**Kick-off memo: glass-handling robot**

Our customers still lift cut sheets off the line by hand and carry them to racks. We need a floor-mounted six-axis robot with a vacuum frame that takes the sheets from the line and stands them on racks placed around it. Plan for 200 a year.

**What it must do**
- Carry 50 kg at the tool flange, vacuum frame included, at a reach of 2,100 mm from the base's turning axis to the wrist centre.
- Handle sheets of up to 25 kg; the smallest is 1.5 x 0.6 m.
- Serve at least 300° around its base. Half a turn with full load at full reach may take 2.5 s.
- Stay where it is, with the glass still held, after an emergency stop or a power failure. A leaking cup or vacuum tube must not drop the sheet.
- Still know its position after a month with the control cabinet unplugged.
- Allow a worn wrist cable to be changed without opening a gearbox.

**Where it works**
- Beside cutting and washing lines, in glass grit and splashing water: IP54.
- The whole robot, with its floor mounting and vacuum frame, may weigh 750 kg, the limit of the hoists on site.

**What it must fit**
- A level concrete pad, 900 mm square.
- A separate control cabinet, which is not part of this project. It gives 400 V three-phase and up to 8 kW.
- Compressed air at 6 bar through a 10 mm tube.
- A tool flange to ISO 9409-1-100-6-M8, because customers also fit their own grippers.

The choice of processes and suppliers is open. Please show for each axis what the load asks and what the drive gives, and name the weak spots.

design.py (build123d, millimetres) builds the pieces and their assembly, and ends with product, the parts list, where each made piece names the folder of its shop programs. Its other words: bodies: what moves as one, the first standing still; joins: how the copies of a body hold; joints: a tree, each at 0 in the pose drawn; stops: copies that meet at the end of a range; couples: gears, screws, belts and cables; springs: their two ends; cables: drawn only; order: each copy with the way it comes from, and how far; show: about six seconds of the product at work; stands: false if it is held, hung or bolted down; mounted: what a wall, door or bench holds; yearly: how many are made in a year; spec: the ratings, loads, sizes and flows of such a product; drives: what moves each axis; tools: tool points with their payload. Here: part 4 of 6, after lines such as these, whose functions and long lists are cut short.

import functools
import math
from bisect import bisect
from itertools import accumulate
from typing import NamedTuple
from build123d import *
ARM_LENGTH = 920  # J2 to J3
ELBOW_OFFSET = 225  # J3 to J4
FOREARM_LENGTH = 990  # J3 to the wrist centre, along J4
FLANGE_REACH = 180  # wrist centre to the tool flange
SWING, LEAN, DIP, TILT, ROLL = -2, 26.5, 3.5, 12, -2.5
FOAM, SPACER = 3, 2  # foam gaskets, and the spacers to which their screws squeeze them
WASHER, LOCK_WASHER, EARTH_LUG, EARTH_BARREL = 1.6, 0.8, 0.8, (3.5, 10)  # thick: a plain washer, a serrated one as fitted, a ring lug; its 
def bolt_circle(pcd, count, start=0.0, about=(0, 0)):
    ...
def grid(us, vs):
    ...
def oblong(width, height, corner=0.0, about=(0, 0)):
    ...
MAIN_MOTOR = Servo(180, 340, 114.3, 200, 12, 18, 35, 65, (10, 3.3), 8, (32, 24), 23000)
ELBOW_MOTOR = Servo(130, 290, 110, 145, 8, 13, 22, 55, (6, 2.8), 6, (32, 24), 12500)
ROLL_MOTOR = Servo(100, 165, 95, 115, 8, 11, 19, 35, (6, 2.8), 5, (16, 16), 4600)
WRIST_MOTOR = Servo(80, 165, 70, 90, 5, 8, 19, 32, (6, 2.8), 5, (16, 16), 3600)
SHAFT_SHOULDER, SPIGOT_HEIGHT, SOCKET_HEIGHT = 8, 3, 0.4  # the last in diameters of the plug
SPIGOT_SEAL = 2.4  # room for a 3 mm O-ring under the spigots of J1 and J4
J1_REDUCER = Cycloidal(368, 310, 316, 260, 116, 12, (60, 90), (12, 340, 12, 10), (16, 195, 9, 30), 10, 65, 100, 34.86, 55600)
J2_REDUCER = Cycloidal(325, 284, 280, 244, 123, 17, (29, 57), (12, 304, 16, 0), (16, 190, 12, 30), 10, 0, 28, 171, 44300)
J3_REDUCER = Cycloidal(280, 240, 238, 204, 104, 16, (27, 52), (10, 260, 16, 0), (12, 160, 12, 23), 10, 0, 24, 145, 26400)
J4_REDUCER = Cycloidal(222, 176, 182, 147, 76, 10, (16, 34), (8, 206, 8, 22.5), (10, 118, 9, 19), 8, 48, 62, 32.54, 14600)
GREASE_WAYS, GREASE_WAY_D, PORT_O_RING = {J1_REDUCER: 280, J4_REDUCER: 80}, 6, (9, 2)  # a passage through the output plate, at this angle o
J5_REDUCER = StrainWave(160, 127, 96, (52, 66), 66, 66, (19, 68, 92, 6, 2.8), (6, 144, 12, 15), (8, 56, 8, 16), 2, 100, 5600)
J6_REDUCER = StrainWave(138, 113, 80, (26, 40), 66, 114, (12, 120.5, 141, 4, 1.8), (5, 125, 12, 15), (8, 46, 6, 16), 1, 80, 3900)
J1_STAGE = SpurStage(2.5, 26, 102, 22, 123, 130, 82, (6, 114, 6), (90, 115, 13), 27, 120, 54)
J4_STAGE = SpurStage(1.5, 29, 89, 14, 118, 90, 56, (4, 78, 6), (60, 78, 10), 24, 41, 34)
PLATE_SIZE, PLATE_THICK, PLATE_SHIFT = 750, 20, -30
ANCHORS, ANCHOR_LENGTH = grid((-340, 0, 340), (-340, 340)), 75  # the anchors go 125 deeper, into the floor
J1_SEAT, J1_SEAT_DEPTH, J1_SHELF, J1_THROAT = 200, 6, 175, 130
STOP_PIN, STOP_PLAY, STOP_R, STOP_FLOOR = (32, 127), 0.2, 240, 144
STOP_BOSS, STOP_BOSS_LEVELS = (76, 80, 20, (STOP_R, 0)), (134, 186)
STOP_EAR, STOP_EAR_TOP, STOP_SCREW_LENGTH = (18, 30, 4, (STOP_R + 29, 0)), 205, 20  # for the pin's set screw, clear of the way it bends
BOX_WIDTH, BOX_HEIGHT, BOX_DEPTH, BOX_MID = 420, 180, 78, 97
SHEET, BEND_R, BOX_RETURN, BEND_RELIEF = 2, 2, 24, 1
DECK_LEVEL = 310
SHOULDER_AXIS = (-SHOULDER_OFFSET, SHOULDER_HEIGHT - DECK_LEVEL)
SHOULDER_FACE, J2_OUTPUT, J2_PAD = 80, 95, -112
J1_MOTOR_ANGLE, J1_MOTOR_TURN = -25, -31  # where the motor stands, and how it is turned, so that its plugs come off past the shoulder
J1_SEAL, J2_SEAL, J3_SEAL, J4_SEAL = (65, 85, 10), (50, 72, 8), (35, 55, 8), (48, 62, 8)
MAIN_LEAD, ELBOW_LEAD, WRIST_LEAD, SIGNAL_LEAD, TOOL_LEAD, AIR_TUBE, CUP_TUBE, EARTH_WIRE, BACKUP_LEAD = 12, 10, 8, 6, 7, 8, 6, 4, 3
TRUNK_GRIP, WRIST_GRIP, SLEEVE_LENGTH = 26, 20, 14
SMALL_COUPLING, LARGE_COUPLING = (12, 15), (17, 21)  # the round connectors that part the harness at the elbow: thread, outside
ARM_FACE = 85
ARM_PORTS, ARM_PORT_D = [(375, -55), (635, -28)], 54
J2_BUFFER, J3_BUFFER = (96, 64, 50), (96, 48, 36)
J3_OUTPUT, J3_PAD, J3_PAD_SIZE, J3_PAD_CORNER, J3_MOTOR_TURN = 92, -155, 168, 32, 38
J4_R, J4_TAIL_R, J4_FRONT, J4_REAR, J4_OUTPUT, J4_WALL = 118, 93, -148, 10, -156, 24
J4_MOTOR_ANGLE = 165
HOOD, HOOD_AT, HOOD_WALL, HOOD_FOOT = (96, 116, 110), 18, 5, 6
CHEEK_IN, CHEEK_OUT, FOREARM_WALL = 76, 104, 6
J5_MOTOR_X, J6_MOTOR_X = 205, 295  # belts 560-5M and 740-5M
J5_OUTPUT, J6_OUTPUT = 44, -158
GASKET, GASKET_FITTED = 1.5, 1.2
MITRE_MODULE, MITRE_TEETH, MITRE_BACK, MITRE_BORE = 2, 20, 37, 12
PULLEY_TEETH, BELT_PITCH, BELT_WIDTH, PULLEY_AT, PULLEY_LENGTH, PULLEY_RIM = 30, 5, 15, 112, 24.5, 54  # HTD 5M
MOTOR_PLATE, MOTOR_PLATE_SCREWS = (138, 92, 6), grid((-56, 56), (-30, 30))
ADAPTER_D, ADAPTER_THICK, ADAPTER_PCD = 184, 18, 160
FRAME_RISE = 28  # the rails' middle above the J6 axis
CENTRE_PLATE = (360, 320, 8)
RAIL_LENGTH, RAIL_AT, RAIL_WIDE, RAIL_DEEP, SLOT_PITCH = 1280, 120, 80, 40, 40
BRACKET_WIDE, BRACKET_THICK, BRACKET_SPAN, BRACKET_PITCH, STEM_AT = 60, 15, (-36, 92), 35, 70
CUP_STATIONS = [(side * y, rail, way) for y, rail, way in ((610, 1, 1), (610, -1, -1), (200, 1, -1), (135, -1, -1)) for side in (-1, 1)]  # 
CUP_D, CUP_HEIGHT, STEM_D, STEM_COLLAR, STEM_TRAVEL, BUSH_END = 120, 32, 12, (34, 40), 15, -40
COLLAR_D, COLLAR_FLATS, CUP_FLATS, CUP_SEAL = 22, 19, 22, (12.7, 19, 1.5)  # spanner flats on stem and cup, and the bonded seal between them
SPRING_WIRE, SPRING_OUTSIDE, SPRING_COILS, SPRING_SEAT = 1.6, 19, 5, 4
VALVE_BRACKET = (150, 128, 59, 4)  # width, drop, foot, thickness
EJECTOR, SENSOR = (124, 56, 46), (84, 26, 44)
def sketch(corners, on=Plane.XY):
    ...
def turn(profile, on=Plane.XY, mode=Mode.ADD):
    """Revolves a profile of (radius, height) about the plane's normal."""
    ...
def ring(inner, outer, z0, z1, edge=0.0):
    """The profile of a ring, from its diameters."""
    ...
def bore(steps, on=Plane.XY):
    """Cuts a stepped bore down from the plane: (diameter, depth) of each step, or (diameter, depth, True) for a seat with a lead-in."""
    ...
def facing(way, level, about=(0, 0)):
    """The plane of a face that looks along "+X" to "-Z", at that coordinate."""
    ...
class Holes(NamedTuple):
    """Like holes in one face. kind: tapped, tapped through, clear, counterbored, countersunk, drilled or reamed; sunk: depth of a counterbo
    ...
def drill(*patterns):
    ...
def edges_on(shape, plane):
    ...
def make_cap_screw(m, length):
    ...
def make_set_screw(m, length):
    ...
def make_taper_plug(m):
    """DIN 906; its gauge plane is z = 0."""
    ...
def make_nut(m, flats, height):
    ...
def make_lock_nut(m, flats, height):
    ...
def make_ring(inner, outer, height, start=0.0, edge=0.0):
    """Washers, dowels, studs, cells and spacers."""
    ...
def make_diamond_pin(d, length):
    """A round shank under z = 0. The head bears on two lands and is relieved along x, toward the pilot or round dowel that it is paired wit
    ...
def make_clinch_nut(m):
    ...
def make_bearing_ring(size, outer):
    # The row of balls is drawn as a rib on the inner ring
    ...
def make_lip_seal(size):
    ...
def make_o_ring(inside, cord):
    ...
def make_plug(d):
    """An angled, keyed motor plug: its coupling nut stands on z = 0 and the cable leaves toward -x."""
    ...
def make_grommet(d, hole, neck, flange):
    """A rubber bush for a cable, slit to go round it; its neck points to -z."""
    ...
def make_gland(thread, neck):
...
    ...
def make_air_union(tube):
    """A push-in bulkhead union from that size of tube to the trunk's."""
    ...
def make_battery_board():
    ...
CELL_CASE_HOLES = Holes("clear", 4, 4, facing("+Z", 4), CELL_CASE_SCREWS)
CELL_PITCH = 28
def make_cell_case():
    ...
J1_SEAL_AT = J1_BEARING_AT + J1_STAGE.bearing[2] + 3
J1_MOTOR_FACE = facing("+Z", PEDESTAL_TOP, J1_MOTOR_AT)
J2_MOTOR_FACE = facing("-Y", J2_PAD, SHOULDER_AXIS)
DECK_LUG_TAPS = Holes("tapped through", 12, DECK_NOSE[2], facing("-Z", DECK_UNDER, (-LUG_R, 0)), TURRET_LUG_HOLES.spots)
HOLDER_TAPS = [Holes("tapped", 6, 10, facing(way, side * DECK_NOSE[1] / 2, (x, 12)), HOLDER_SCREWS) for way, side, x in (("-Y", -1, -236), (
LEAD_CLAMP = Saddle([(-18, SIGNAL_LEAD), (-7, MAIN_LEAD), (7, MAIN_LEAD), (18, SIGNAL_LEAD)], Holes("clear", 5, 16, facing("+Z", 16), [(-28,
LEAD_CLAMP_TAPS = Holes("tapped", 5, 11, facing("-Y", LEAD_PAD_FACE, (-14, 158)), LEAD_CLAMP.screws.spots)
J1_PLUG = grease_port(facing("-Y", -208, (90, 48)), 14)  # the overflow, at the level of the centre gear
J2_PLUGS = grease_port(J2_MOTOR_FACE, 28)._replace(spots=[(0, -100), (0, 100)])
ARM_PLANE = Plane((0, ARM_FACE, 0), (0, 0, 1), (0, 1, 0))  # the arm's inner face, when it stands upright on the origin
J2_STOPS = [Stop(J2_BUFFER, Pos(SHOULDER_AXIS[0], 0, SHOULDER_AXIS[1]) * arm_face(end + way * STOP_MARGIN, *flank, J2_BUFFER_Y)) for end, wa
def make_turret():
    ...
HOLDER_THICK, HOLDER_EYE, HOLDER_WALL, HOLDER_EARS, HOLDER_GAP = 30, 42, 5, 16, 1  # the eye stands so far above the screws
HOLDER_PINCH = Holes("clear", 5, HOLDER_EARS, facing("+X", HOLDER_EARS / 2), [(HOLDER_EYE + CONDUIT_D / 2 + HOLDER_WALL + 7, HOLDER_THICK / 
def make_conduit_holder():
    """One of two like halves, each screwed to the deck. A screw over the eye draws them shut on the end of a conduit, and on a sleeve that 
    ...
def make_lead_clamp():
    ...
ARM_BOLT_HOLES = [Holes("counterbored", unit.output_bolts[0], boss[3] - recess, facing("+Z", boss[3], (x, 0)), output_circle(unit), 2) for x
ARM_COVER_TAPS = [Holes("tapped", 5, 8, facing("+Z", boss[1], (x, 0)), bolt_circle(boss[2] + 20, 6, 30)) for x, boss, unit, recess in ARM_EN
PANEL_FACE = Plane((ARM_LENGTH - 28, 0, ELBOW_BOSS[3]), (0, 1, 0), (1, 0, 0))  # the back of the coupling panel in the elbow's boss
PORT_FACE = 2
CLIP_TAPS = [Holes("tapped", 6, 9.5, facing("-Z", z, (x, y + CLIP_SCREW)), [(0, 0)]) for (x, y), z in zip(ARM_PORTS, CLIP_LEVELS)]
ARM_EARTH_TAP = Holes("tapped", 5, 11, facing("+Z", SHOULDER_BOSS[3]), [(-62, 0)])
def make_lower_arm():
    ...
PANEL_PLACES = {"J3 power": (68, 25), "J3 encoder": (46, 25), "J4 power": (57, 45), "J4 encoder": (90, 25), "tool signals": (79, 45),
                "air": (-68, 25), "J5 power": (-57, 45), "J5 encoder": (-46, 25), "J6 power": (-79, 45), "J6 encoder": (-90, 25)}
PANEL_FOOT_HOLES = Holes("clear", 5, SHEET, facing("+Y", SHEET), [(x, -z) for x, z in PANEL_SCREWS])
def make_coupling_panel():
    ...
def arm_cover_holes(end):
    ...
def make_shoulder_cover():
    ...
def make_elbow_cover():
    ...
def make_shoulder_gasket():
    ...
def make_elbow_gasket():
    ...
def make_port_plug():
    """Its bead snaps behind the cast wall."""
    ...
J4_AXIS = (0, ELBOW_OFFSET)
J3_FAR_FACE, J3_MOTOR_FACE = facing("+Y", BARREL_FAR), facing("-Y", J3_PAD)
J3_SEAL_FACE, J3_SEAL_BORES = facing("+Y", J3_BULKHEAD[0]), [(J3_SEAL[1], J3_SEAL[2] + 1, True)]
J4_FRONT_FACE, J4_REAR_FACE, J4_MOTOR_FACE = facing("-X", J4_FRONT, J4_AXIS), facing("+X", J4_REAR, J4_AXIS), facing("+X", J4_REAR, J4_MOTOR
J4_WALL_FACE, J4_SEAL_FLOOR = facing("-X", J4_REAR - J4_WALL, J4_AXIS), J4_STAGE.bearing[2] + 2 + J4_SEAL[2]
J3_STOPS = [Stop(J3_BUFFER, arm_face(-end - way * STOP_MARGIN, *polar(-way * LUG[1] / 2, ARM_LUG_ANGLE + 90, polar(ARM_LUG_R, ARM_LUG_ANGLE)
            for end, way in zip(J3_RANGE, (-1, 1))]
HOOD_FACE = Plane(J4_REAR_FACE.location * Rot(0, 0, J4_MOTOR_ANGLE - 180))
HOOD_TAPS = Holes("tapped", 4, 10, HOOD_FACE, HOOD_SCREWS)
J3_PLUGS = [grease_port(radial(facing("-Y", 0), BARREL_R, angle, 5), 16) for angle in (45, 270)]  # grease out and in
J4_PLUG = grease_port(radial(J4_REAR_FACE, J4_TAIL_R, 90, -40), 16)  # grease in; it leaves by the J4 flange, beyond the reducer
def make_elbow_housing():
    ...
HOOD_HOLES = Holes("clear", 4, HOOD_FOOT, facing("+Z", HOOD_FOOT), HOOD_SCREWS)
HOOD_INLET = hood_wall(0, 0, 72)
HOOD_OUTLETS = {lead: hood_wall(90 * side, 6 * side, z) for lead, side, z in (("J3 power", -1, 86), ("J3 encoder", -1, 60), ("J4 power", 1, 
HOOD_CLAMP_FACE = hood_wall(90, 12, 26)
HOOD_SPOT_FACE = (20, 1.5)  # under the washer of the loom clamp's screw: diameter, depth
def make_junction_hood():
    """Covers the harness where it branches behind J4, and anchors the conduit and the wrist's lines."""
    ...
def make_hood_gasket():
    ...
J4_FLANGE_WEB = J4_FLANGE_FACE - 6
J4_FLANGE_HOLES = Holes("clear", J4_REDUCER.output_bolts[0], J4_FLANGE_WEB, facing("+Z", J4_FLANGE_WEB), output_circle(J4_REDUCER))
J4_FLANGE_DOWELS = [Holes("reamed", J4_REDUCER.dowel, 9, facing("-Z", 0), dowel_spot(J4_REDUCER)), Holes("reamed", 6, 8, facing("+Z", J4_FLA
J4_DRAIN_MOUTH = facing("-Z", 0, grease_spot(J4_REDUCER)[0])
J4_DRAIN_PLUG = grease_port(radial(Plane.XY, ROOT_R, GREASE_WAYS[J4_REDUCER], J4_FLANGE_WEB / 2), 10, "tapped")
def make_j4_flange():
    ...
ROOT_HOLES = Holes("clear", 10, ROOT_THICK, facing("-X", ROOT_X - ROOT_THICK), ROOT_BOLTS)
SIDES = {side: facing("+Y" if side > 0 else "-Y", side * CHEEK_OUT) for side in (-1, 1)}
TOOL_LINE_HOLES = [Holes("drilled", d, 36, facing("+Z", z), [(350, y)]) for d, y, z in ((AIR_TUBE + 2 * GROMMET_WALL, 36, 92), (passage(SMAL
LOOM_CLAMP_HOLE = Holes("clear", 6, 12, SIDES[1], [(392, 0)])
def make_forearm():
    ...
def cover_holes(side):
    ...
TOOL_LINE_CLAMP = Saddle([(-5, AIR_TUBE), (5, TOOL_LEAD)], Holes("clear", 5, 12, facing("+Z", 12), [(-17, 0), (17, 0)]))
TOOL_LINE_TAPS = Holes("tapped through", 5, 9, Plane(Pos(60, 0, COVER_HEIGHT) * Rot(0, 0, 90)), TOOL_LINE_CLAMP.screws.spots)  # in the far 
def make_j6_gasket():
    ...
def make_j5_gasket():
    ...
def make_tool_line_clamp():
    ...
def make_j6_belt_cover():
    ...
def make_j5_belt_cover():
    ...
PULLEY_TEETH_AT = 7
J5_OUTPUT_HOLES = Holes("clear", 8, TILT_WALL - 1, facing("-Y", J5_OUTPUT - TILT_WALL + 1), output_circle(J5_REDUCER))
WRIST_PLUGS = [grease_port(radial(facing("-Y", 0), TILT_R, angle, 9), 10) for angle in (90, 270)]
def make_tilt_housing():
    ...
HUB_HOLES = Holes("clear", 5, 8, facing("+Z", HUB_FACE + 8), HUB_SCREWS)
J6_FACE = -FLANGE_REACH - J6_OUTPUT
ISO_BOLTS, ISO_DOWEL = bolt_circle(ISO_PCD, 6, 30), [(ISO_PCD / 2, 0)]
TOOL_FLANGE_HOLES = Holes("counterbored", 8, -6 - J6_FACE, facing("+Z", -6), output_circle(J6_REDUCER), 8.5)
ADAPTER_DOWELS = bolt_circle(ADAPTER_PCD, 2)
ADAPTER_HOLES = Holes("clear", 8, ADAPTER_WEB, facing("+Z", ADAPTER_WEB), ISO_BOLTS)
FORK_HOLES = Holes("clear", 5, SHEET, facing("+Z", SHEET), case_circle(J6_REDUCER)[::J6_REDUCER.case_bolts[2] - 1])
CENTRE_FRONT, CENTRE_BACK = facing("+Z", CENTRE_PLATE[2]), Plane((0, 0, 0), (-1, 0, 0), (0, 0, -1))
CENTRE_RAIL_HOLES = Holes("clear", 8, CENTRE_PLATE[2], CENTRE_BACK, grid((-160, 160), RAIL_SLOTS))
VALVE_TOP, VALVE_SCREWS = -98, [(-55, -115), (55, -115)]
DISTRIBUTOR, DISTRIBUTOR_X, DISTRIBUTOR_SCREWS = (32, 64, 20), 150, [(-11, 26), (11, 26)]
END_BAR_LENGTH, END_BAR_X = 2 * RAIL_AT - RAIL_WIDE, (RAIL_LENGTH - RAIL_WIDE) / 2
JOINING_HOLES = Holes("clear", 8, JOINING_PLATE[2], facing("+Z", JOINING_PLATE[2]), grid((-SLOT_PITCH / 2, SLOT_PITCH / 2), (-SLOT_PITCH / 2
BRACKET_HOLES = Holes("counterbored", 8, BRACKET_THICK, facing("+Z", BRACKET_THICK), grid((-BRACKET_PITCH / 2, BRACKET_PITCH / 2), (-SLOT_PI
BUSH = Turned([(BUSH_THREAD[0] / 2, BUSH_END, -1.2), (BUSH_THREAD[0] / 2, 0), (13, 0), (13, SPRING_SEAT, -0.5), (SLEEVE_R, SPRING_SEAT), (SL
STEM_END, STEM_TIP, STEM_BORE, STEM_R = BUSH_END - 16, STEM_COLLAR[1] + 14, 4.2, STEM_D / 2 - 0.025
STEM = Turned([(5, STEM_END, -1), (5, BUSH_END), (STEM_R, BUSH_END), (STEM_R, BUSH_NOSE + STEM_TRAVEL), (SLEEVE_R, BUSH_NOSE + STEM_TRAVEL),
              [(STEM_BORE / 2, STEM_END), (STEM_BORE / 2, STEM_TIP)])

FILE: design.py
STEM_PORT = Holes("tapped", 5, 8, facing("-Z", STEM_END), [(0, 0)])
STEM_PASSAGE = Holes("drilled", 5.5, 60, facing("+Z", STEM_TIP), [(0, 0)])
CUP_SEAT = STEM_COLLAR[1] + CUP_SEAL[2]  # the cup is drawn onto its seal with thread locker, against a spanner on the collar
STEM_RELIEFS = [(7.8, BUSH_END - 3, BUSH_END), (9.4, CUP_SEAT, CUP_SEAT + 3)]  # behind the M10 thread, and between the M12 and the land that centres the seal: diameter, from, to
SPRING_FITTED, SPRING_FREE = STEM_COLLAR[0] - SPRING_SEAT, 38


@functools.cache
def make_guide_bush():
    with BuildPart() as bush:
        turn(BUSH.profile)
    return bush.part


def cut_spanner_flats(across, z0, z1):
    for side in (-1, 1):
        extrude(sketch(oblong(across, across / 2, 0, (0, side * 0.75 * across)), Plane.XY.offset(z0)), z1 - z0, mode=Mode.SUBTRACT)


@functools.cache
def make_cup_stem():
    with BuildPart() as stem:
        turn(STEM.profile)
        for d, start, end in STEM_RELIEFS:
            turn(ring(d, STEM_D + 1, start, end), mode=Mode.SUBTRACT)
        cut_spanner_flats(COLLAR_FLATS, *STEM_COLLAR)
        drill(STEM_PORT, STEM_PASSAGE)
    return stem.part


@functools.cache
def make_stem_spring():
    return make_ring(SPRING_OUTSIDE - 2 * SPRING_WIRE, SPRING_OUTSIDE, SPRING_FITTED)


@functools.cache
def make_cup():
    """A flat cup with support ribs on a metal back; z = 0 is the face of its boss."""
    r, lip = CUP_D / 2, CUP_HEIGHT
    ribs = [corner for at in (42, 30, 18) for corner in ((at + 2, lip - 8), (at + 1.2, lip - 5), (at - 1.2, lip - 5), (at - 2, lip - 8))]
    with BuildPart() as cup:
        turn([(6, 0), (12, 0, -1), (12, 12), (r - 12, 15, 3), (r - 8, lip - 11), (r, lip - 2.5, 1), (r - 1, lip), (r - 4, lip), (r - 12, lip - 8), *ribs, (8, lip - 8), (8, lip - 11), (3, lip - 11), (3, 13.5), (6, 13.5)])
        cut_spanner_flats(CUP_FLATS, 0, 9)
    return cup.part


ELBOW_PORT = (15, -11)  # the mouth of a push-in elbow: along x, and z


@functools.cache
def make_push_in_elbow():
    with BuildPart() as elbow:
        turn([(0, -17), (5, -17, 2), (5, 0), (2.5, 0), (2.5, 5, -0.5), (0, 5)])
        turn(ring(0, 10.5, 0, ELBOW_PORT[0], 0.8), facing("+X", 0, (0, ELBOW_PORT[1])))
        bore([(2.5, 5 - ELBOW_PORT[1])], facing("+Z", 5))
        bore([(6, 9), (3.5, ELBOW_PORT[0] + 1)], facing("+X", ELBOW_PORT[0], (0, ELBOW_PORT[1])))
    return elbow.part


DISTRIBUTOR_HOLES = Holes("clear", 4, DISTRIBUTOR[2], facing("+Z", DISTRIBUTOR[2]), DISTRIBUTOR_SCREWS)
DISTRIBUTOR_PORT = 12


@functools.cache
def make_distributor():
    """Two outlets on each side, and the inlet at its lower end."""
    width, length, height = DISTRIBUTOR
    with BuildPart() as block:
        extrude(sketch(oblong(width, length, 3)), height)
        for y in (-DISTRIBUTOR_PORT, DISTRIBUTOR_PORT):
            bore([(CUP_TUBE, width)], facing("+X", width / 2, (y, height / 2)))
        bore([(AIR_TUBE, length / 2 + DISTRIBUTOR_PORT + 5)], facing("-Y", -length / 2, (0, height / 2)))
        drill(DISTRIBUTOR_HOLES)
    return block.part


# The valve bracket: z = 0 is the face on the centre plate.
VALVE_FOOT = VALVE_TOP - VALVE_BRACKET[1]
VALVE_BACK = CENTRE_BACK.offset(VALVE_BRACKET[3])
EJECTOR_Y = VALVE_FOOT + VALVE_BRACKET[3] + 6 + EJECTOR[1] / 2
EJECTOR_SCREWS, EJECTOR_PORTS = grid((-52, 52), (-18, 18)), [(0, -8), (-28, 8), (28, 8), (0, 14), (28, -14)]  # air, two vacuum ports, and M12 sockets for the tool's cable and the sensor
EJECTOR_STUB, EJECTOR_PLUG = 12, 16
SENSOR_SCREWS, SENSOR_Z = [(-30, 0), (30, 0)], 30
VALVE_HOLES = Holes("clear", 6, VALVE_BRACKET[3], VALVE_BACK, VALVE_SCREWS)
EJECTOR_HOLES = Holes("clear", 4, VALVE_BRACKET[3], VALVE_BACK, [(u, EJECTOR_Y + v) for u, v in EJECTOR_SCREWS])
EJECTOR_PORT_HOLES = Holes("drilled", 14, VALVE_BRACKET[3], VALVE_BACK, [(-u, EJECTOR_Y + v) for u, v in EJECTOR_PORTS])
SENSOR_HOLES = Holes("clear", 4, VALVE_BRACKET[3], facing("+Y", VALVE_FOOT + VALVE_BRACKET[3], (0, SENSOR_Z)), SENSOR_SCREWS)
VALVE_BEND_R = 6


def make_valve_bracket():
    width, _, foot, t = VALVE_BRACKET
    with BuildPart() as bracket:
        extrude(sketch([(VALVE_TOP, -t), (VALVE_TOP, 0), (VALVE_FOOT + t, 0, VALVE_BEND_R), (VALVE_FOOT + t, foot - t), (VALVE_FOOT, foot - t), (VALVE_FOOT, -t, VALVE_BEND_R + t)], Plane.YZ), width / 2, both=True)
        drill(VALVE_HOLES, EJECTOR_HOLES, EJECTOR_PORT_HOLES, SENSOR_HOLES)
    return bracket.part


EJECTOR_TAPS = Holes("tapped", 4, 9, CENTRE_BACK, EJECTOR_SCREWS)
SENSOR_TAPS = Holes("tapped", 4, 9, facing("+Y", 0), SENSOR_SCREWS)


def make_ejector_block():
    with BuildPart() as block:
        extrude(sketch(oblong(*EJECTOR[:2], 3)), EJECTOR[2])
        with Locations((0, 0, EJECTOR[2])):
            Box(2, EJECTOR[1], 6, mode=Mode.SUBTRACT)
        for port in EJECTOR_PORTS:
            turn([(4, 0), (6, 0), (6, EJECTOR_STUB, -0.8), (4, EJECTOR_STUB)], facing("-Z", 0, port))
        drill(EJECTOR_TAPS)
    return block.part


@functools.cache
def make_block(width, height, depth, edge):
    """Small bought housings: vacuum switch, solenoid, sensor window."""
    with BuildPart() as block:
        extrude(sketch(oblong(width, height, edge)), depth)
        chamfer(edges_on(block.part, Plane.XY.offset(depth)), min(edge, depth) / 3)
    return block.part


def make_sensor():
    with BuildPart() as sensor:
        extrude(sketch(oblong(SENSOR[0], SENSOR[1], 3, (0, -SENSOR[1] / 2))), SENSOR[2] / 2, both=True)
        turn(ring(0, 12, 0, 12, 1), facing("-Z", -SENSOR[2] / 2, (0, -SENSOR[1] / 2)))
        drill(SENSOR_TAPS)
    return sensor.part


# ================================================================ where the links stand
def on(frame, plane):
    return frame * plane.location


def seats(frame, *patterns):
    return [frame * seat for holes in patterns for seat in holes.seats]


def spin(degrees):
    return Rot(0, 0, degrees)


def lift(z):
    return Pos(0, 0, z)


FLIP = Rot(180, 0, 0)
FLOOR = Location()
BASE = lift(PLATE_THICK)
BOX = on(BASE, BOX_TAPS.face) * lift(SPACER)
LID = BOX * lift(BOX_DEPTH + SPACER)
TURRET = spin(SWING) * lift(DECK_LEVEL)
SHOULDER = TURRET * Pos(SHOULDER_AXIS[0], 0, SHOULDER_AXIS[1]) * Rot(0, LEAN, 0)
ARM = on(SHOULDER, ARM_PLANE)
ELBOW = SHOULDER * lift(ARM_LENGTH) * Rot(0, -LEAN - DIP, 0)
FOREARM = ELBOW * Pos(-FOREARM_LENGTH, 0, ELBOW_OFFSET)
WRIST = FOREARM * Rot(0, TILT, 0)
SWIVEL_FRAME = on(WRIST, Plane((-FLANGE_REACH, 0, 0), (0, -1, 0), (-1, 0, 0)))
TOOL = SWIVEL_FRAME * spin(-ROLL)

# ---------------------------------------------------------------- drives
REDUCERS = {"J1": J1_REDUCER, "J2": J2_REDUCER, "J3": J3_REDUCER, "J4": J4_REDUCER, "J5": J5_REDUCER, "J6": J6_REDUCER}
MOTORS = {"J1": MAIN_MOTOR, "J2": MAIN_MOTOR, "J3": ELBOW_MOTOR, "J4": ROLL_MOTOR, "J5": WRIST_MOTOR, "J6": WRIST_MOTOR}
CASE = {"J1": on(TURRET, facing("-Z", -J1_REDUCER.flange_at[1])), "J2": on(TURRET, facing("+Y", J2_OUTPUT, SHOULDER_AXIS)), "J3": on(ELBOW, facing("+Y", J3_OUTPUT)),
        "J4": on(ELBOW, facing("-X", J4_OUTPUT, J4_AXIS)), "J5": on(FOREARM, facing("-Y", J5_OUTPUT)), "J6": on(WRIST, facing("-X", J6_OUTPUT))}
OUTPUT = {"J1": on(BASE, facing("-Z", J1_SEAT)), "J2": ARM * lift(J2_OUTPUT - ARM_FACE), "J3": ARM * Pos(ARM_LENGTH, 0, J3_OUTPUT - ARM_FACE),
          "J4": on(FOREARM, facing("-X", FOREARM_LENGTH + J4_OUTPUT)), "J5": on(WRIST, facing("-Y", J5_OUTPUT)), "J6": TOOL * lift(J6_FACE)}
MOTOR = {"J1": on(TURRET, J1_MOTOR_FACE) * spin(J1_MOTOR_TURN + 90), "J2": on(TURRET, J2_MOTOR_FACE) * spin(180), "J3": on(ELBOW, J3_MOTOR_FACE) * spin(-J3_MOTOR_TURN),
         "J4": on(ELBOW, J4_MOTOR_FACE) * spin(J4_MOTOR_ANGLE - 180), "J5": on(FOREARM, facing("-Y", CHEEK_OUT, (J5_MOTOR_X, 0))), "J6": on(FOREARM, facing("+Y", -CHEEK_OUT, (J6_MOTOR_X, 0))) * spin(180)}
ROTOR = {**MOTOR, "J1": on(TURRET, J1_MOTOR_FACE) * spin(J1_MOTOR_ANGLE + 180 + 180 / J1_STAGE.pinion), "J2": on(TURRET, J2_MOTOR_FACE), "J3": on(ELBOW, J3_MOTOR_FACE), "J4": MOTOR["J4"] * spin(180 / J4_STAGE.pinion)}
STAGES = {"J1": J1_STAGE, "J4": J4_STAGE}
WHEEL = {"J1": TURRET * spin(J1_MOTOR_ANGLE) * lift(J1_STAGE.sun_end - J1_REDUCER.flange_at[1]), "J4": on(ELBOW, facing("+X", J4_OUTPUT + J4_STAGE.sun_end, J4_AXIS)) * spin(J4_MOTOR_ANGLE)}
SUN = {axis: WHEEL[axis] * lift(-stage.sun_end) * FLIP for axis, stage in STAGES.items()}
PINION = {axis: ROTOR[axis] * lift(-SHAFT_SHOULDER - stage.pinion_length) for axis, stage in STAGES.items()}
GUARD = {"J1": BASE * lift(J1_SEAT), "J4": OUTPUT["J4"] * lift(J4_FLANGE_WEB) * FLIP}
INPUT_GEARS = {"J2": (J2_REDUCER, MAIN_MOTOR, J2_OUTPUT - J2_PAD, J2_SEAL[0]), "J3": (J3_REDUCER, ELBOW_MOTOR, J3_OUTPUT - J3_PAD, J3_SEAL[0])}
SEAL = {"J1": TURRET * lift(J1_SEAL_AT + J1_SEAL[2]) * FLIP, "J2": MOTOR["J2"] * lift(-10) * FLIP, "J3": on(ELBOW, J3_SEAL_FACE) * lift(-J3_SEAL_BORES[0][1]), "J4": on(ELBOW, J4_WALL_FACE) * lift(-J4_SEAL_FLOOR)}
PORTS = [on(BASE, J1_DRAIN_MOUTH), on(OUTPUT["J4"], J4_DRAIN_MOUTH)]


def discs(axis):
    return [OUTPUT[axis] * lift(-depth) for depth in disc_depths(REDUCERS[axis])]


def cranks(axis):
    return [OUTPUT[axis] * Pos(*spot) for spot in bolt_circle(2 * cycloid_layout(REDUCERS[axis])[3], 3)]


def main_bearings(axis):
    return [CASE[axis] * lift(-depth) for depth in main_bearing_depths(REDUCERS[axis])]


def plug(axis, k):
    """k: 0 power, 1 encoder."""
    return on(MOTOR[axis], motor_sockets(MOTORS[axis])[k])


# ---------------------------------------------------------------- wrist
HUB_FRAME = on(WRIST, facing("-Y", 0))
SHAFT = HUB_FRAME * spin(180 / MITRE_TEETH)
MITRES = [on(WRIST, facing("-X", 0)), SHAFT]
MOTOR_PLATES = [MOTOR[axis] * FLIP for axis in ("J5", "J6")]
PULLEYS = [ROTOR["J5"] * FLIP * lift(SHAFT_SHOULDER), ROTOR["J6"] * FLIP * lift(SHAFT_SHOULDER), CASE["J5"] * FLIP * lift(J5_REDUCER.shaft[1]), SHAFT * lift(PULLEY_AT)]
PULLEY_BODIES = ["J5 rotor", "J6 rotor", "J5 input", "cross shaft"]
SIDE = {side: on(FOREARM, face) for side, face in SIDES.items()}
BELT_LIFT = PULLEY_AT - CHEEK_OUT + (PULLEY_TEETH_AT + PULLEY_LENGTH - BELT_WIDTH) / 2
PLATE_WASHERS = [plate * Pos(*spot, MOTOR_PLATE[2]) for plate in MOTOR_PLATES for spot in MOTOR_PLATE_SCREWS]
ROOT_WASHERS, J5_WASHERS = seats(FOREARM, ROOT_HOLES), seats(WRIST, J5_OUTPUT_HOLES)
FORK = on(CASE["J6"], case_holes(J6_REDUCER).face)

# ---------------------------------------------------------------- fittings
STOP_SCREW = seats(BASE, STOP_SET_SCREW)[0] * lift(STOP_SCREW_LENGTH - (STOP_BOSS[0] - STOP_PIN[0] + STOP_PLAY) / 2)
DECK_LUG = on(TURRET, DECK_LUG_TAPS.face)
J2_BUFFERS, J3_BUFFERS = [on(TURRET, stop.seat) for stop in J2_STOPS], [on(ELBOW, stop.seat) for stop in J3_STOPS]
HOLDERS = [on(TURRET, HOLDER_TAPS[0].face) * lift(HOLDER_THICK) * Rot(0, 180, 0), on(TURRET, HOLDER_TAPS[1].face) * spin(180)]
HOLDER_HALVES = [half for holder in HOLDERS for half in (holder * lift(HOLDER_THICK) * Rot(0, 180, 0), holder)]
HOLDER_PINCHES = [seat for holder in HOLDERS for seat in seats(holder, HOLDER_PINCH)]
ARM_COVERS = [on(ARM, taps.face) * lift(SPACER) for taps in ARM_COVER_TAPS]
HOOD_FRAME = on(ELBOW, HOOD_FACE) * lift(SPACER)
HOLDER_WASHERS = [*(seat * lift(HOLDER_THICK) for seat in seats(TURRET, *HOLDER_TAPS)), on(HOOD_FRAME, HOOD_CLAMP_FACE) * lift(-HOOD_SPOT_FACE[1])]
GLANDS = [*(cover * lift(SHEET) for cover in ARM_COVERS), on(HOOD_FRAME, HOOD_INLET), BOX * Pos(*TRUNK_HOLE.spots[0]) * FLIP]
GLAND_NUTS = [gland * FLIP * lift(wall) for gland, wall in zip(GLANDS, (SHEET, SHEET, HOOD_WALL, SHEET))]
LOOM_SLEEVES = [*(gland * lift(3 - GLAND_NECK) for gland in GLANDS), *(holder * Pos(0, HOLDER_EYE, (HOLDER_THICK - SLEEVE_LENGTH) / 2) for holder in HOLDERS)]
ENTRY_FRAME, PANEL = BOX * Pos(*ENTRY_AT, SHEET), on(ARM, PANEL_FACE)
COUPLINGS = {line: PANEL * Pos(*spot) for line, spot in PANEL_PLACES.items()}
SMALL_COUPLINGS = [place for line, place in COUPLINGS.items() if line not in ("air", "J3 power")]
AIR_UNION = COUPLINGS["air"] * lift(SHEET)
LEAD_CLAMP_FRAME, TOOL_LINE_FRAME = on(TURRET, LEAD_CLAMP_TAPS.face), on(SIDE[1] * lift(GASKET_FITTED), TOOL_LINE_TAPS.face)
LOOM_CLIPS = seats(ARM, *CLIP_TAPS)
LOOM_CLAMPS = [on(HOOD_FRAME, HOOD_CLAMP_FACE) * lift(-HOOD_WALL) * FLIP, seats(FOREARM, LOOM_CLAMP_HOLE)[0] * lift(-LOOM_CLAMP_HOLE.depth) * FLIP * spin(180)]
DRAIN_PLUG = seats(BASE, J1_DRAIN_PLUG)[0]
GREASE_PLUGS = [*seats(TURRET, J1_PLUG, J2_PLUGS), *seats(ELBOW, *J3_PLUGS, J4_PLUG), *seats(OUTPUT["J4"], J4_DRAIN_PLUG), *seats(WRIST, *WRIST_PLUGS)]
BOX_ENDS = [BOX * spin(180), BOX]
LID_NUT_SEATS = [BOX * Pos(*spot, BOX_DEPTH) for spot in LID_SCREWS]
SOCKETS = [LID * Pos(*place, SHEET) for place in SOCKET_PLACES]
AIR_INLET = seats(LID, AIR_INLET_HOLE)[0]
BOARD = BOX * Pos(*BOARD_AT, BOARD_LIFT) * spin(180)
HATCH = LID * Pos(*BOARD_AT, SHEET + SPACER)
CELL_CASE = HATCH * FLIP
CELLS = [CELL_CASE * Pos(side * CELL_PITCH / 2, -CELL[1] / 2, CELL[0] / 2) * Rot(-90, 0, 0) for side in (-1, 1)]
ANCHOR_SEATS = seats(FLOOR, ANCHOR_HOLES)
EARTH_BAR_FRAME = BOX * Pos(*EARTH_BAR_AT, SHEET)
SHEET_EARTHS, CASTING_EARTHS = [*seats(EARTH_BAR_FRAME, EARTH_BAR_HOLES), *seats(LID, LID_EARTH_NUT)], [*seats(BASE, BASE_EARTH_TAP), *seats(ARM, ARM_EARTH_TAP)]
SPACERS = {4: [*seats(ELBOW, HOOD_TAPS), *seats(LID, HATCH_NUTS)], 5: [*LID_NUT_SEATS, *seats(ARM, *ARM_COVER_TAPS)], 6: seats(BASE, BOX_TAPS)}

# ---------------------------------------------------------------- vacuum frame
CENTRE = TOOL * lift(ADAPTER_THICK)
FRAME = CENTRE * Pos(0, FRAME_RISE, CENTRE_PLATE[2] + RAIL_DEEP / 2)
RAILS = [FRAME * Pos(0, rail * RAIL_AT) for rail in (1, -1)]
END_BARS = [FRAME * Pos(side * END_BAR_X, 0) * spin(90) for side in (-1, 1)]
JOINING_PLATES = [FRAME * Pos(side * END_BAR_X, rail * END_BAR_LENGTH / 2, -RAIL_DEEP / 2) * FLIP for rail in (1, -1) for side in (-1, 1)]
BRACKETS = [FRAME * Pos(x, rail * RAIL_AT, RAIL_DEEP / 2) * spin(90 - 90 * way) for x, rail, way in CUP_STATIONS]
STEMS = [bracket * Pos(0, STEM_AT, BRACKET_THICK) * spin(0 if (x * way < 0) == (abs(x) > CENTRE_PLATE[0] / 2) else 180) for bracket, (x, _, way) in zip(BRACKETS, CUP_STATIONS)]
DISTRIBUTORS = [on(CENTRE, CENTRE_BACK) * Pos(side * DISTRIBUTOR_X, FRAME_RISE) for side in (1, -1)]
RAIL_WASHERS = seats(CENTRE, CENTRE_RAIL_HOLES)
EJECTOR_FRAME = CENTRE * Pos(0, EJECTOR_Y)
EJECTOR_PLUGS = [EJECTOR_FRAME * Pos(*port, SOCKET_HEIGHT * EJECTOR_PLUG - 0.6 - EJECTOR_STUB) * FLIP * spin(turned) for port, turned in zip(EJECTOR_PORTS[3:], (90, -90))]
SENSOR_FRAME = CENTRE * Pos(0, VALVE_FOOT, SENSOR_Z)


def slot_nuts(bar, screws):
    """One nut under each of the screws that stand over this profile."""
    spots = [(bar.inverse() * seat).position for seat in screws]
    reach = (RAIL_LENGTH if bar in RAILS else END_BAR_LENGTH) / 2
    return [bar * Pos(p.X, p.Y) * Rot(180 * (p.Z < 0), 0, 0) * lift(RAIL_DEEP / 2) for p in spots if abs(p.X) < reach and abs(p.Y) < RAIL_WIDE / 2]


# ---------------------------------------------------------------- cap screws by use: body, size, length, seats
# They are grade 12.9 and go in with thread locker, the earth screws dry on bare spots; the taper plugs go in with thread sealant.
# On cast aluminium the heads of the J5 output (20 kN each) and of the root (22 kN) lie on hardened washers, which press with under 150 MPa.
def motor_screws(axis):
    return seats(MOTOR[axis], motor_holes(MOTORS[axis]))


def case_screws(axis):
    return seats(CASE[axis], case_holes(REDUCERS[axis], from_input=axis == "J5"))


SCREWS = {
    "foot": ("base", 16, 40, seats(BASE, FOOT_HOLES)),
    "box": ("base", 6, 12, seats(BOX, BOX_HOLES)),
    "lid": ("base", 5, 10, seats(LID, LID_HOLES)),
    "sockets": ("base", 4, 10, [seat for socket in SOCKETS for seat in seats(socket, SOCKET_HOLES)]),
    "entry": ("base", 4, 25, seats(ENTRY_FRAME, ENTRY_HOLES)),
    "hatch": ("base", 4, 10, seats(HATCH, HATCH_HOLES)),
    "cell case": ("base", 4, 10, seats(CELL_CASE, CELL_CASE_HOLES)),
    "box earth": ("base", 4, 12, [seat * lift(LOCK_WASHER) for seat in SHEET_EARTHS[:2]]),
    "lid earth": ("base", 4, 10, [SHEET_EARTHS[2] * lift(LOCK_WASHER + EARTH_LUG)]),
    "base earth": ("base", 5, 10, [CASTING_EARTHS[0] * lift(LOCK_WASHER + EARTH_LUG)]),
    "arm earth": ("lower arm", 5, 10, [CASTING_EARTHS[1] * lift(LOCK_WASHER + EARTH_LUG)]),
    "board": ("base", 3, 6, [BOARD * Pos(*spot, BOARD_SIZE[2]) for spot in BOARD_HOLES]),
    "J1 output": ("base", 16, 50, seats(BASE, J1_CARRIER_HOLES)),
    "J1 guard": ("base", 5, 12, seats(GUARD["J1"], guard_holes(J1_REDUCER))),
    "J1 case": ("turret", 12, 45, case_screws("J1")),
    "J1 wheel": ("J1 gear", 6, 16, seats(WHEEL["J1"], centre_gear_holes(J1_STAGE))),
    "J1 pinion": ("J1 rotor", 8, 25, seats(PINION["J1"], pinion_seat(J1_STAGE, MAIN_MOTOR))),
    "J1 motor": ("turret", 12, 30, motor_screws("J1")),
    "deck lug": ("turret", 12, 30, seats(DECK_LUG, TURRET_LUG_HOLES)),
    "holder 1": ("turret", 6, 40, [washer * lift(WASHER) for washer in HOLDER_WASHERS[:2]]),
    "holder 2": ("turret", 6, 40, [washer * lift(WASHER) for washer in HOLDER_WASHERS[2:4]]),
    "holder pinch": ("turret", 5, 25, HOLDER_PINCHES),
    "lead clamp": ("turret", 5, 25, seats(LEAD_CLAMP_FRAME, LEAD_CLAMP.screws)),
    **{f"J2 buffer {k}": ("turret", 8, 20, seats(place, buffer_holes(J2_BUFFER))) for k, place in enumerate(J2_BUFFERS, 1)},
    "J2 case": ("turret", 12, 45, case_screws("J2")),
    "J2 pinion": ("J2 rotor", 8, 25, seats(CASE["J2"], input_gear_seat(*INPUT_GEARS["J2"][1:3]))),
    "J2 motor": ("turret", 12, 30, motor_screws("J2")),
    "J2 output": ("lower arm", 16, 50, seats(ARM, ARM_BOLT_HOLES[0])),
    "J3 output": ("lower arm", 12, 35, seats(ARM, ARM_BOLT_HOLES[1])),
    "panel": ("lower arm", 5, 10, seats(PANEL, PANEL_FOOT_HOLES)),
    "loom clips": ("lower arm", 6, 10, [seat for clip in LOOM_CLIPS for seat in seats(clip, CLIP_HOLE)]),
    "arm covers": ("lower arm", 5, 10, [seat for end in (0, 1) for seat in seats(ARM_COVERS[end], arm_cover_holes(end))]),
    "J3 case": ("elbow", 10, 45, case_screws("J3")),
    "J3 pinion": ("J3 rotor", 6, 20, seats(CASE["J3"], input_gear_seat(*INPUT_GEARS["J3"][1:3]))),
    "J3 motor": ("elbow", 8, 30, motor_screws("J3")),
    **{f"J3 buffer {k}": ("elbow", 8, 20, seats(place, buffer_holes(J3_BUFFER))) for k, place in enumerate(J3_BUFFERS, 1)},
    "hood clamp": ("elbow", 6, 16, [HOLDER_WASHERS[4] * lift(WASHER)]),
    "hood": ("elbow", 4, 16, seats(HOOD_FRAME, HOOD_HOLES)),
    "J4 case": ("elbow", 8, 35, case_screws("J4")),
    "J4 wheel": ("J4 gear", 4, 12, seats(WHEEL["J4"], centre_gear_holes(J4_STAGE))),
    "J4 pinion": ("J4 rotor", 5, 16, seats(PINION["J4"], pinion_seat(J4_STAGE, ROLL_MOTOR))),
    "J4 motor": ("elbow", 8, 25, motor_screws("J4")),
    "J4 output": ("forearm", 10, 30, seats(OUTPUT["J4"], J4_FLANGE_HOLES)),
    "J4 guard": ("forearm", 5, 12, seats(GUARD["J4"], guard_holes(J4_REDUCER))),
    "root": ("forearm", 10, 45, [washer * lift(WASHER) for washer in ROOT_WASHERS]),
    "forearm clamp": ("forearm", 6, 20, seats(FOREARM, LOOM_CLAMP_HOLE)),
    "J5 case": ("forearm", 6, 25, case_screws("J5")),
    "J5 motor": ("forearm", 5, 16, motor_screws("J5")),
    "J6 motor": ("forearm", 5, 16, motor_screws("J6")),

    "J5 motor plate": ("forearm", 6, 16, [washer * lift(WASHER) for washer in PLATE_WASHERS[:4]]),
    "J6 motor plate": ("forearm", 6, 16, [washer * lift(WASHER) for washer in PLATE_WASHERS[4:]]),
    **{f"{owner} pulley": (owner, 5, 12, [pulley * lift(PULLEY_LENGTH + SHEET)]) for owner, pulley in zip(PULLEY_BODIES, PULLEYS)},
    "J5 cover": ("forearm", 4, 25, seats(SIDE[1] * lift(GASKET_FITTED), cover_holes(1))),
    "J6 cover": ("forearm", 4, 25, seats(SIDE[-1] * lift(GASKET_FITTED), cover_holes(-1))),
    "tool line clamp": ("forearm", 5, 20, seats(TOOL_LINE_FRAME, TOOL_LINE_CLAMP.screws)),
    "J5 output": ("wrist", 8, 25, [washer * lift(WASHER) for washer in J5_WASHERS]),
    "hub": ("wrist", 5, 16, seats(HUB_FRAME, HUB_HOLES)),
    "J6 case": ("wrist", 5, 25, [*case_screws("J6")[1:-1], *seats(FORK, FORK_HOLES)]),
    "J6 output": ("tool", 8, 20, seats(TOOL, TOOL_FLANGE_HOLES)),
    "adapter": ("tool", 8, 20, seats(TOOL, ADAPTER_HOLES)),
    "rails": ("tool", 8, 20, [washer * lift(WASHER) for washer in RAIL_WASHERS]),
    "corners": ("tool", 8, 16, [seat for plate in JOINING_PLATES for seat in seats(plate, JOINING_HOLES)]),
    "brackets": ("tool", 8, 16, [seat for bracket in BRACKETS for seat in seats(bracket, BRACKET_HOLES)]),
    "distributors": ("tool", 4, 25, [seat for block in DISTRIBUTORS for seat in seats(block, DISTRIBUTOR_HOLES)]),
    "valve bracket": ("tool", 6, 10, seats(CENTRE, VALVE_HOLES)),
    "ejector": ("tool", 4, 10, seats(CENTRE, EJECTOR_HOLES)),
    "sensor": ("tool", 4, 10, seats(CENTRE, SENSOR_HOLES)),
}
SLOT_NUTS = [slot_nuts(bar, [seat for use in ("rails", "corners", "brackets") for seat in SCREWS[use][3]]) for bar in (*RAILS, *END_BARS)]
SCREW_SIZES = sorted({(size, length) for _, size, length, _ in SCREWS.values()})
DOWELS = {(10, 20): [BASE * Pos(*FOOT_DOWELS[0])], (6, 12): seats(OUTPUT["J4"], J4_FLANGE_DOWELS[1]), (8, 16): [CENTRE * Pos(*ADAPTER_DOWELS[0])], (20, 40): [DECK_LUG]}
# A piece that a close pilot or a round dowel locates is clocked by a diamond pin, which takes up the scatter in their distance
DIAMOND_PINS = {(10, 20): [BASE * Pos(*FOOT_DOWELS[1]) * spin(90), *(OUTPUT[axis] * Pos(*dowel_spot(REDUCERS[axis])[0]) * FLIP for axis in ("J1", "J2", "J3"))],
                (6, 12): [seat * FLIP for axis in ("J5", "J6") for seat in seats(OUTPUT[axis], wave_dowels(REDUCERS[axis]))],
                (8, 16): [CENTRE * Pos(*ADAPTER_DOWELS[1]), TOOL * Pos(*ISO_DOWEL[0]) * FLIP, *seats(OUTPUT["J4"], J4_FLANGE_DOWELS[0])]}


def cap_screws(*size):
    return [seat * make_cap_screw(*size) for _, *used, places in SCREWS.values() if tuple(used) == size for seat in places]


def dowels(d, length):
    return [place * lift(-length / 2) * make_ring(0, d, length, edge=d / 10) for place in DOWELS[d, length]]


def diamond_pins(d, length):
    return [place * make_diamond_pin(d, length) for place in DIAMOND_PINS[d, length]]


if __name__ == "__main__":
    assembly = Compound(children=[
        FLOOR * make_floor_plate(),  # Floor plate-1
        *[seat * lift(ANCHOR_LENGTH - PLATE_THICK) * make_ring(0, 16, ANCHOR_LENGTH, -ANCHOR_LENGTH, 0.6) for seat in ANCHOR_SEATS],  # Anchor stud
        *[seat * make_ring(17, 30, 3) for seat in ANCHOR_SEATS],  # Anchor washer
        *[seat * lift(3) * make_nut(16, 24, 14.8) for seat in ANCHOR_SEATS],  # Anchor nut
        BASE * make_base(),  # Base-1
        BASE * Pos(STOP_R, 0, STOP_FLOOR) * make_base_stop(),  # Base stop-1
        STOP_SCREW * make_set_screw(8, STOP_SCREW_LENGTH),  # Stop set screw-1
        DECK_LUG * make_turret_lug(),  # Turret lug-1
        BOX * lift(-SPACER) * make_box_gasket(),  # Box gasket-1
        BOX * make_connector_box(),  # Connector box-1
        *[place * make_box_end() for place in BOX_ENDS],  # Box end
        *[seat * lift(-SHEET) * FLIP * make_clinch_nut(5) for seat in LID_NUT_SEATS],  # Clinch nut
        *[seat * lift(-SHEET) * FLIP * make_clinch_nut(4) for seat in (*seats(BOX, ENTRY_NUTS, EARTH_NUTS), *seats(LID, SOCKET_NUTS, HATCH_NUTS, LID_EARTH_NUT), *seats(HATCH, CELL_CASE_NUTS))],  # Small clinch nut
        *[seat * lift(-SHEET) * make_ring(3, 4.2, BOARD_LIFT) for seat in seats(BOX, STANDOFF_HOLES)],  # Standoff
        BOARD * make_battery_board(),  # Battery board-1
        CELL_CASE * make_cell_case(),  # Cell case-1
        *[place * make_ring(0, *CELL, edge=0.5) for place in CELLS],  # Cell
        EARTH_BAR_FRAME * make_earth_bar(),  # Earth bar-1
        *[seat * make_ring(4.3, 8, LOCK_WASHER) for seat in SHEET_EARTHS],  # Earth washer
        SHEET_EARTHS[2] * lift(LOCK_WASHER) * make_earth_lug(4),  # Ring lug M4-1
        *[seat * make_ring(5.3, 10, LOCK_WASHER) for seat in CASTING_EARTHS],  # Large earth washer
        *[seat * lift(LOCK_WASHER) * make_earth_lug(5) for seat in CASTING_EARTHS],  # Ring lug M5
        ENTRY_FRAME * make_cable_entry(),  # Cable entry-1
        *[seat * make_spacer(4) for seat in SPACERS[4]],  # Spacer M4
        *[seat * make_spacer(5) for seat in SPACERS[5]],  # Spacer M5
        *[seat * make_spacer(6) for seat in SPACERS[6]],  # Spacer M6
        LID * lift(-SPACER) * make_lid_gasket(),  # Lid gasket-1
        LID * make_connector_lid(),  # Connector lid-1
        HATCH * lift(-SPACER) * make_hatch_gasket(),  # Hatch gasket-1
        HATCH * make_battery_hatch(),  # Battery hatch-1
        SOCKETS[0] * make_bulkhead_socket(),  # Power socket-1
        SOCKETS[1] * make_bulkhead_socket(),  # Signal socket-1
        AIR_INLET * make_air_union(10),  # Air inlet-1
        AIR_UNION * make_air_union(AIR_TUBE),  # Air union-1
        *[place * FLIP * lift(SHEET) * make_nut(16, 22, 5) for place in (AIR_INLET, AIR_UNION)],  # Air inlet nut
        TURRET * make_turret(),  # Turret-1
        *[place * make_buffer(J2_BUFFER) for place in J2_BUFFERS],  # J2 buffer
        *[place * make_conduit_holder() for place in HOLDER_HALVES],  # Conduit holder
        *[seat * FLIP * lift(HOLDER_EARS) * make_lock_nut(5, 8, 4.7) for seat in HOLDER_PINCHES],  # Holder nut
        *[place * make_ring(6.4, 18, WASHER) for place in HOLDER_WASHERS],  # Holder washer
        LEAD_CLAMP_FRAME * make_lead_clamp(),  # Lead clamp-1
        *[place * make_loom_clip() for place in LOOM_CLIPS],  # Loom clip
        *[place * make_loom_clamp() for place in LOOM_CLAMPS],  # Loom clamp
        TOOL_LINE_FRAME * make_tool_line_clamp(),  # Tool line clamp-1
        ARM * make_lower_arm(),  # Lower arm-1
        PANEL * make_coupling_panel(),  # Coupling panel-1
        *[place * make_coupling_socket(SMALL_COUPLING) for place in SMALL_COUPLINGS],  # Coupling socket M12
        *[place * lift(SHEET) * make_nut(*SMALL_COUPLING, COUPLING_NUT) for place in SMALL_COUPLINGS],  # Coupling nut M12
        *[place * make_coupling_plug(SMALL_COUPLING) for place in SMALL_COUPLINGS],  # Coupling plug M12
        COUPLINGS["J3 power"] * make_coupling_socket(LARGE_COUPLING),  # Coupling socket M17-1
        COUPLINGS["J3 power"] * lift(SHEET) * make_nut(*LARGE_COUPLING, COUPLING_NUT),  # Coupling nut M17-1
        COUPLINGS["J3 power"] * make_coupling_plug(LARGE_COUPLING),  # Coupling plug M17-1
        ARM_COVERS[0] * lift(-SPACER) * make_shoulder_gasket(),  # Shoulder gasket-1
        ARM_COVERS[1] * lift(-SPACER) * make_elbow_gasket(),  # Elbow gasket-1
        ARM_COVERS[0] * make_shoulder_cover(),  # Shoulder cover-1
        ARM_COVERS[1] * make_elbow_cover(),  # Elbow cover-1
        *[on(ARM, facing("-Z", PORT_FACE, port)) * make_port_plug() for port in ARM_PORTS],  # Port plug
        *[place * make_gland(GLAND_THREAD, GLAND_NECK) for place in GLANDS],  # Conduit gland
        *[place * make_nut(GLAND_THREAD, 46, 6) for place in GLAND_NUTS],  # Gland nut
        *[place * make_loom_sleeve() for place in LOOM_SLEEVES],  # Loom sleeve
        ELBOW * make_elbow_housing(),  # Elbow housing-1
        *[place * make_buffer(J3_BUFFER) for place in J3_BUFFERS],  # Buffer
        HOOD_FRAME * lift(-SPACER) * make_hood_gasket(),  # Hood gasket-1
        HOOD_FRAME * make_junction_hood(),  # Junction hood-1
        on(HOOD_FRAME, HOOD_OUTLETS["J3 power"]) * make_grommet(ELBOW_LEAD, passage(LARGE_COUPLING), HOOD_WALL + 2, 1.5),  # Grommet 10-1
        on(HOOD_FRAME, HOOD_OUTLETS["J4 power"]) * make_grommet(WRIST_LEAD, passage(SMALL_COUPLING), HOOD_WALL + 2, 1.5),  # Grommet 8-1
        *[on(HOOD_FRAME, HOOD_OUTLETS[lead]) * make_grommet(SIGNAL_LEAD, passage(SMALL_COUPLING), HOOD_WALL + 2, 1.5) for lead in ("J3 encoder", "J4 encoder")],  # Grommet 6
        *[place * make_taper_plug(10) for place in GREASE_PLUGS],  # Grease plug
        DRAIN_PLUG * make_taper_plug(12),  # Drain plug-1
        *[place * lift(-port_seat()[0][1] / 2) * make_o_ring(*PORT_O_RING) for place in PORTS],  # Port O-ring
        OUTPUT["J4"] * make_j4_flange(),  # J4 flange-1
        FOREARM * make_forearm(),  # Forearm-1
        *[place * make_ring(10.5, 18, WASHER) for place in ROOT_WASHERS],  # Root washer
        seats(FOREARM, TOOL_LINE_HOLES[0])[0] * make_grommet(AIR_TUBE, TOOL_LINE_HOLES[0].size, 16, 0),  # Cable sleeve 8-1
        seats(FOREARM, TOOL_LINE_HOLES[1])[0] * make_grommet(TOOL_LEAD, TOOL_LINE_HOLES[1].size, 16, 0),  # Cable sleeve 7-1
        SIDE[1] * make_j5_gasket(),  # J5 gasket-1
        SIDE[-1] * make_j6_gasket(),  # J6 gasket-1
        SIDE[1] * lift(GASKET_FITTED) * make_j5_belt_cover(),  # J5 belt cover-1
        SIDE[-1] * lift(GASKET_FITTED) * make_j6_belt_cover(),  # J6 belt cover-1
        WRIST * make_tilt_housing(),  # Tilt housing-1
        *[place * make_ring(8.4, 16, WASHER) for place in J5_WASHERS],  # J5 washer
        MOTOR["J1"] * make_stator(MAIN_MOTOR),  # J1 stator-1
        ROTOR["J1"] * make_rotor(MAIN_MOTOR),  # J1 rotor-1
        MOTOR["J1"] * make_brake(MAIN_MOTOR),  # J1 brake-1
        MOTOR["J1"] * make_encoder(MAIN_MOTOR),  # J1 encoder-1
        plug("J1", 0) * make_plug(MAIN_MOTOR.plugs[0]),  # J1 power plug-1
        plug("J1", 1) * make_plug(MAIN_MOTOR.plugs[1]),  # J1 encoder plug-1
        CASE["J1"] * make_cycloid_case(J1_REDUCER),  # J1 reducer case-1
        OUTPUT["J1"] * make_cycloid_carrier(J1_REDUCER),  # J1 reducer carrier-1
        *[place * make_cycloid_disc(J1_REDUCER) for place in discs("J1")],  # J1 reducer disc
        *[place * make_crank(J1_REDUCER) for place in cranks("J1")],  # J1 reducer crank
        *[place * make_main_bearing(J1_REDUCER) for place in main_bearings("J1")],  # J1 reducer bearing
        SUN["J1"] * make_sun(J1_REDUCER, J1_STAGE),  # J1 reducer sun-1
        WHEEL["J1"] * make_j1_centre_gear(),  # J1 centre gear-1
        PINION["J1"] * make_j1_pinion(),  # J1 pinion-1
        WHEEL["J1"] * lift(J1_STAGE.bearing_at) * make_bearing_ring(J1_STAGE.bearing, False),  # J1 bearing inner-1
        WHEEL["J1"] * lift(J1_STAGE.bearing_at) * make_bearing_ring(J1_STAGE.bearing, True),  # J1 bearing outer-1
        GUARD["J1"] * make_j1_guard_tube(),  # J1 guard tube-1
        CASE["J1"] * lift(-o_ring_of(J1_REDUCER)[2]) * make_o_ring(*o_ring_of(J1_REDUCER)[:2]),  # J1 O-ring-1
        GUARD["J1"] * lift(sum(GUARD_GROOVE) / 2) * make_o_ring(*guard_o_ring(J1_REDUCER)),  # J1 tube O-ring-1
        MOTOR["J1"] * lift(-SPIGOT_HEIGHT - SPIGOT_SEAL / 2) * make_o_ring(*spigot_o_ring(MAIN_MOTOR)),  # J1 motor O-ring-1
        SEAL["J1"] * make_lip_seal(J1_SEAL),  # J1 lip seal-1
        MOTOR["J2"] * make_stator(MAIN_MOTOR),  # J2 stator-1
        ROTOR["J2"] * make_rotor(MAIN_MOTOR),  # J2 rotor-1
        MOTOR["J2"] * make_brake(MAIN_MOTOR),  # J2 brake-1
        MOTOR["J2"] * make_encoder(MAIN_MOTOR),  # J2 encoder-1
        plug("J2", 0) * make_plug(MAIN_MOTOR.plugs[0]),  # J2 power plug-1
        plug("J2", 1) * make_plug(MAIN_MOTOR.plugs[1]),  # J2 encoder plug-1
        CASE["J2"] * make_cycloid_case(J2_REDUCER),  # J2 reducer case-1
        OUTPUT["J2"] * make_cycloid_carrier(J2_REDUCER),  # J2 reducer carrier-1
        *[place * make_cycloid_disc(J2_REDUCER) for place in discs("J2")],  # J2 reducer disc
        *[place * make_crank(J2_REDUCER) for place in cranks("J2")],  # J2 reducer crank
        *[place * make_main_bearing(J2_REDUCER) for place in main_bearings("J2")],  # J2 reducer bearing
        CASE["J2"] * make_input_gear(*INPUT_GEARS["J2"]),  # J2 reducer sun-1
        CASE["J2"] * lift(-o_ring_of(J2_REDUCER)[2]) * make_o_ring(*o_ring_of(J2_REDUCER)[:2]),  # J2 O-ring-1
        SEAL["J2"] * make_lip_seal(J2_SEAL),  # J2 lip seal-1
        MOTOR["J3"] * make_stator(ELBOW_MOTOR),  # J3 stator-1
        ROTOR["J3"] * make_rotor(ELBOW_MOTOR),  # J3 rotor-1
        MOTOR["J3"] * make_brake(ELBOW_MOTOR),  # J3 brake-1
        MOTOR["J3"] * make_encoder(ELBOW_MOTOR),  # J3 encoder-1
        plug("J3", 0) * make_plug(ELBOW_MOTOR.plugs[0]),  # J3 power plug-1
        plug("J3", 1) * make_plug(ELBOW_MOTOR.plugs[1]),  # J3 encoder plug-1
        CASE["J3"] * make_cycloid_case(J3_REDUCER),  # J3 reducer case-1
        OUTPUT["J3"] * make_cycloid_carrier(J3_REDUCER),  # J3 reducer carrier-1
        *[place * make_cycloid_disc(J3_REDUCER) for place in discs("J3")],  # J3 reducer disc
        *[place * make_crank(J3_REDUCER) for place in cranks("J3")],  # J3 reducer crank
        *[place * make_main_bearing(J3_REDUCER) for place in main_bearings("J3")],  # J3 reducer bearing
        CASE["J3"] * make_input_gear(*INPUT_GEARS["J3"]),  # J3 reducer sun-1
        CASE["J3"] * lift(-o_ring_of(J3_REDUCER)[2]) * make_o_ring(*o_ring_of(J3_REDUCER)[:2]),  # J3 O-ring-1
        SEAL["J3"] * make_lip_seal(J3_SEAL),  # J3 lip seal-1
        MOTOR["J4"] * make_stator(ROLL_MOTOR),  # J4 stator-1
        ROTOR["J4"] * make_rotor(ROLL_MOTOR),  # J4 rotor-1
        MOTOR["J4"] * make_brake(ROLL_MOTOR),  # J4 brake-1
        MOTOR["J4"] * make_encoder(ROLL_MOTOR),  # J4 encoder-1
        plug("J4", 0) * make_plug(ROLL_MOTOR.plugs[0]),  # J4 power plug-1
        plug("J4", 1) * make_plug(ROLL_MOTOR.plugs[1]),  # J4 encoder plug-1
        CASE["J4"] * make_cycloid_case(J4_REDUCER),  # J4 reducer case-1
        OUTPUT["J4"] * make_cycloid_carrier(J4_REDUCER),  # J4 reducer carrier-1
        *[place * make_cycloid_disc(J4_REDUCER) for place in discs("J4")],  # J4 reducer disc
        *[place * make_crank(J4_REDUCER) for place in cranks("J4")],  # J4 reducer crank
        *[place * make_main_bearing(J4_REDUCER) for place in main_bearings("J4")],  # J4 reducer bearing
        SUN["J4"] * make_sun(J4_REDUCER, J4_STAGE),  # J4 reducer sun-1
        WHEEL["J4"] * make_j4_centre_gear(),  # J4 centre gear-1
        PINION["J4"] * make_j4_pinion(),  # J4 pinion-1
        WHEEL["J4"] * lift(J4_STAGE.bearing_at) * make_bearing_ring(J4_STAGE.bearing, False),  # J4 bearing inner-1
        WHEEL["J4"] * lift(J4_STAGE.bearing_at) * make_bearing_ring(J4_STAGE.bearing, True),  # J4 bearing outer-1
        GUARD["J4"] * make_j4_guard_tube(),  # J4 guard tube-1
        CASE["J4"] * lift(-o_ring_of(J4_REDUCER)[2]) * make_o_ring(*o_ring_of(J4_REDUCER)[:2]),  # J4 O-ring-1
        GUARD["J4"] * lift(sum(GUARD_GROOVE) / 2) * make_o_ring(*guard_o_ring(J4_REDUCER)),  # J4 tube O-ring-1
        MOTOR["J4"] * lift(-SPIGOT_HEIGHT - SPIGOT_SEAL / 2) * make_o_ring(*spigot_o_ring(ROLL_MOTOR)),  # J4 motor O-ring-1
        SEAL["J4"] * make_lip_seal(J4_SEAL),  # J4 lip seal-1
        MOTOR["J5"] * make_stator(WRIST_MOTOR),  # J5 stator-1
        ROTOR["J5"] * make_rotor(WRIST_MOTOR),  # J5 rotor-1
        MOTOR["J5"] * make_brake(WRIST_MOTOR),  # J5 brake-1
        MOTOR["J5"] * make_encoder(WRIST_MOTOR),  # J5 encoder-1
        plug("J5", 0) * make_plug(WRIST_MOTOR.plugs[0]),  # J5 power plug-1
        plug("J5", 1) * make_plug(WRIST_MOTOR.plugs[1]),  # J5 encoder plug-1
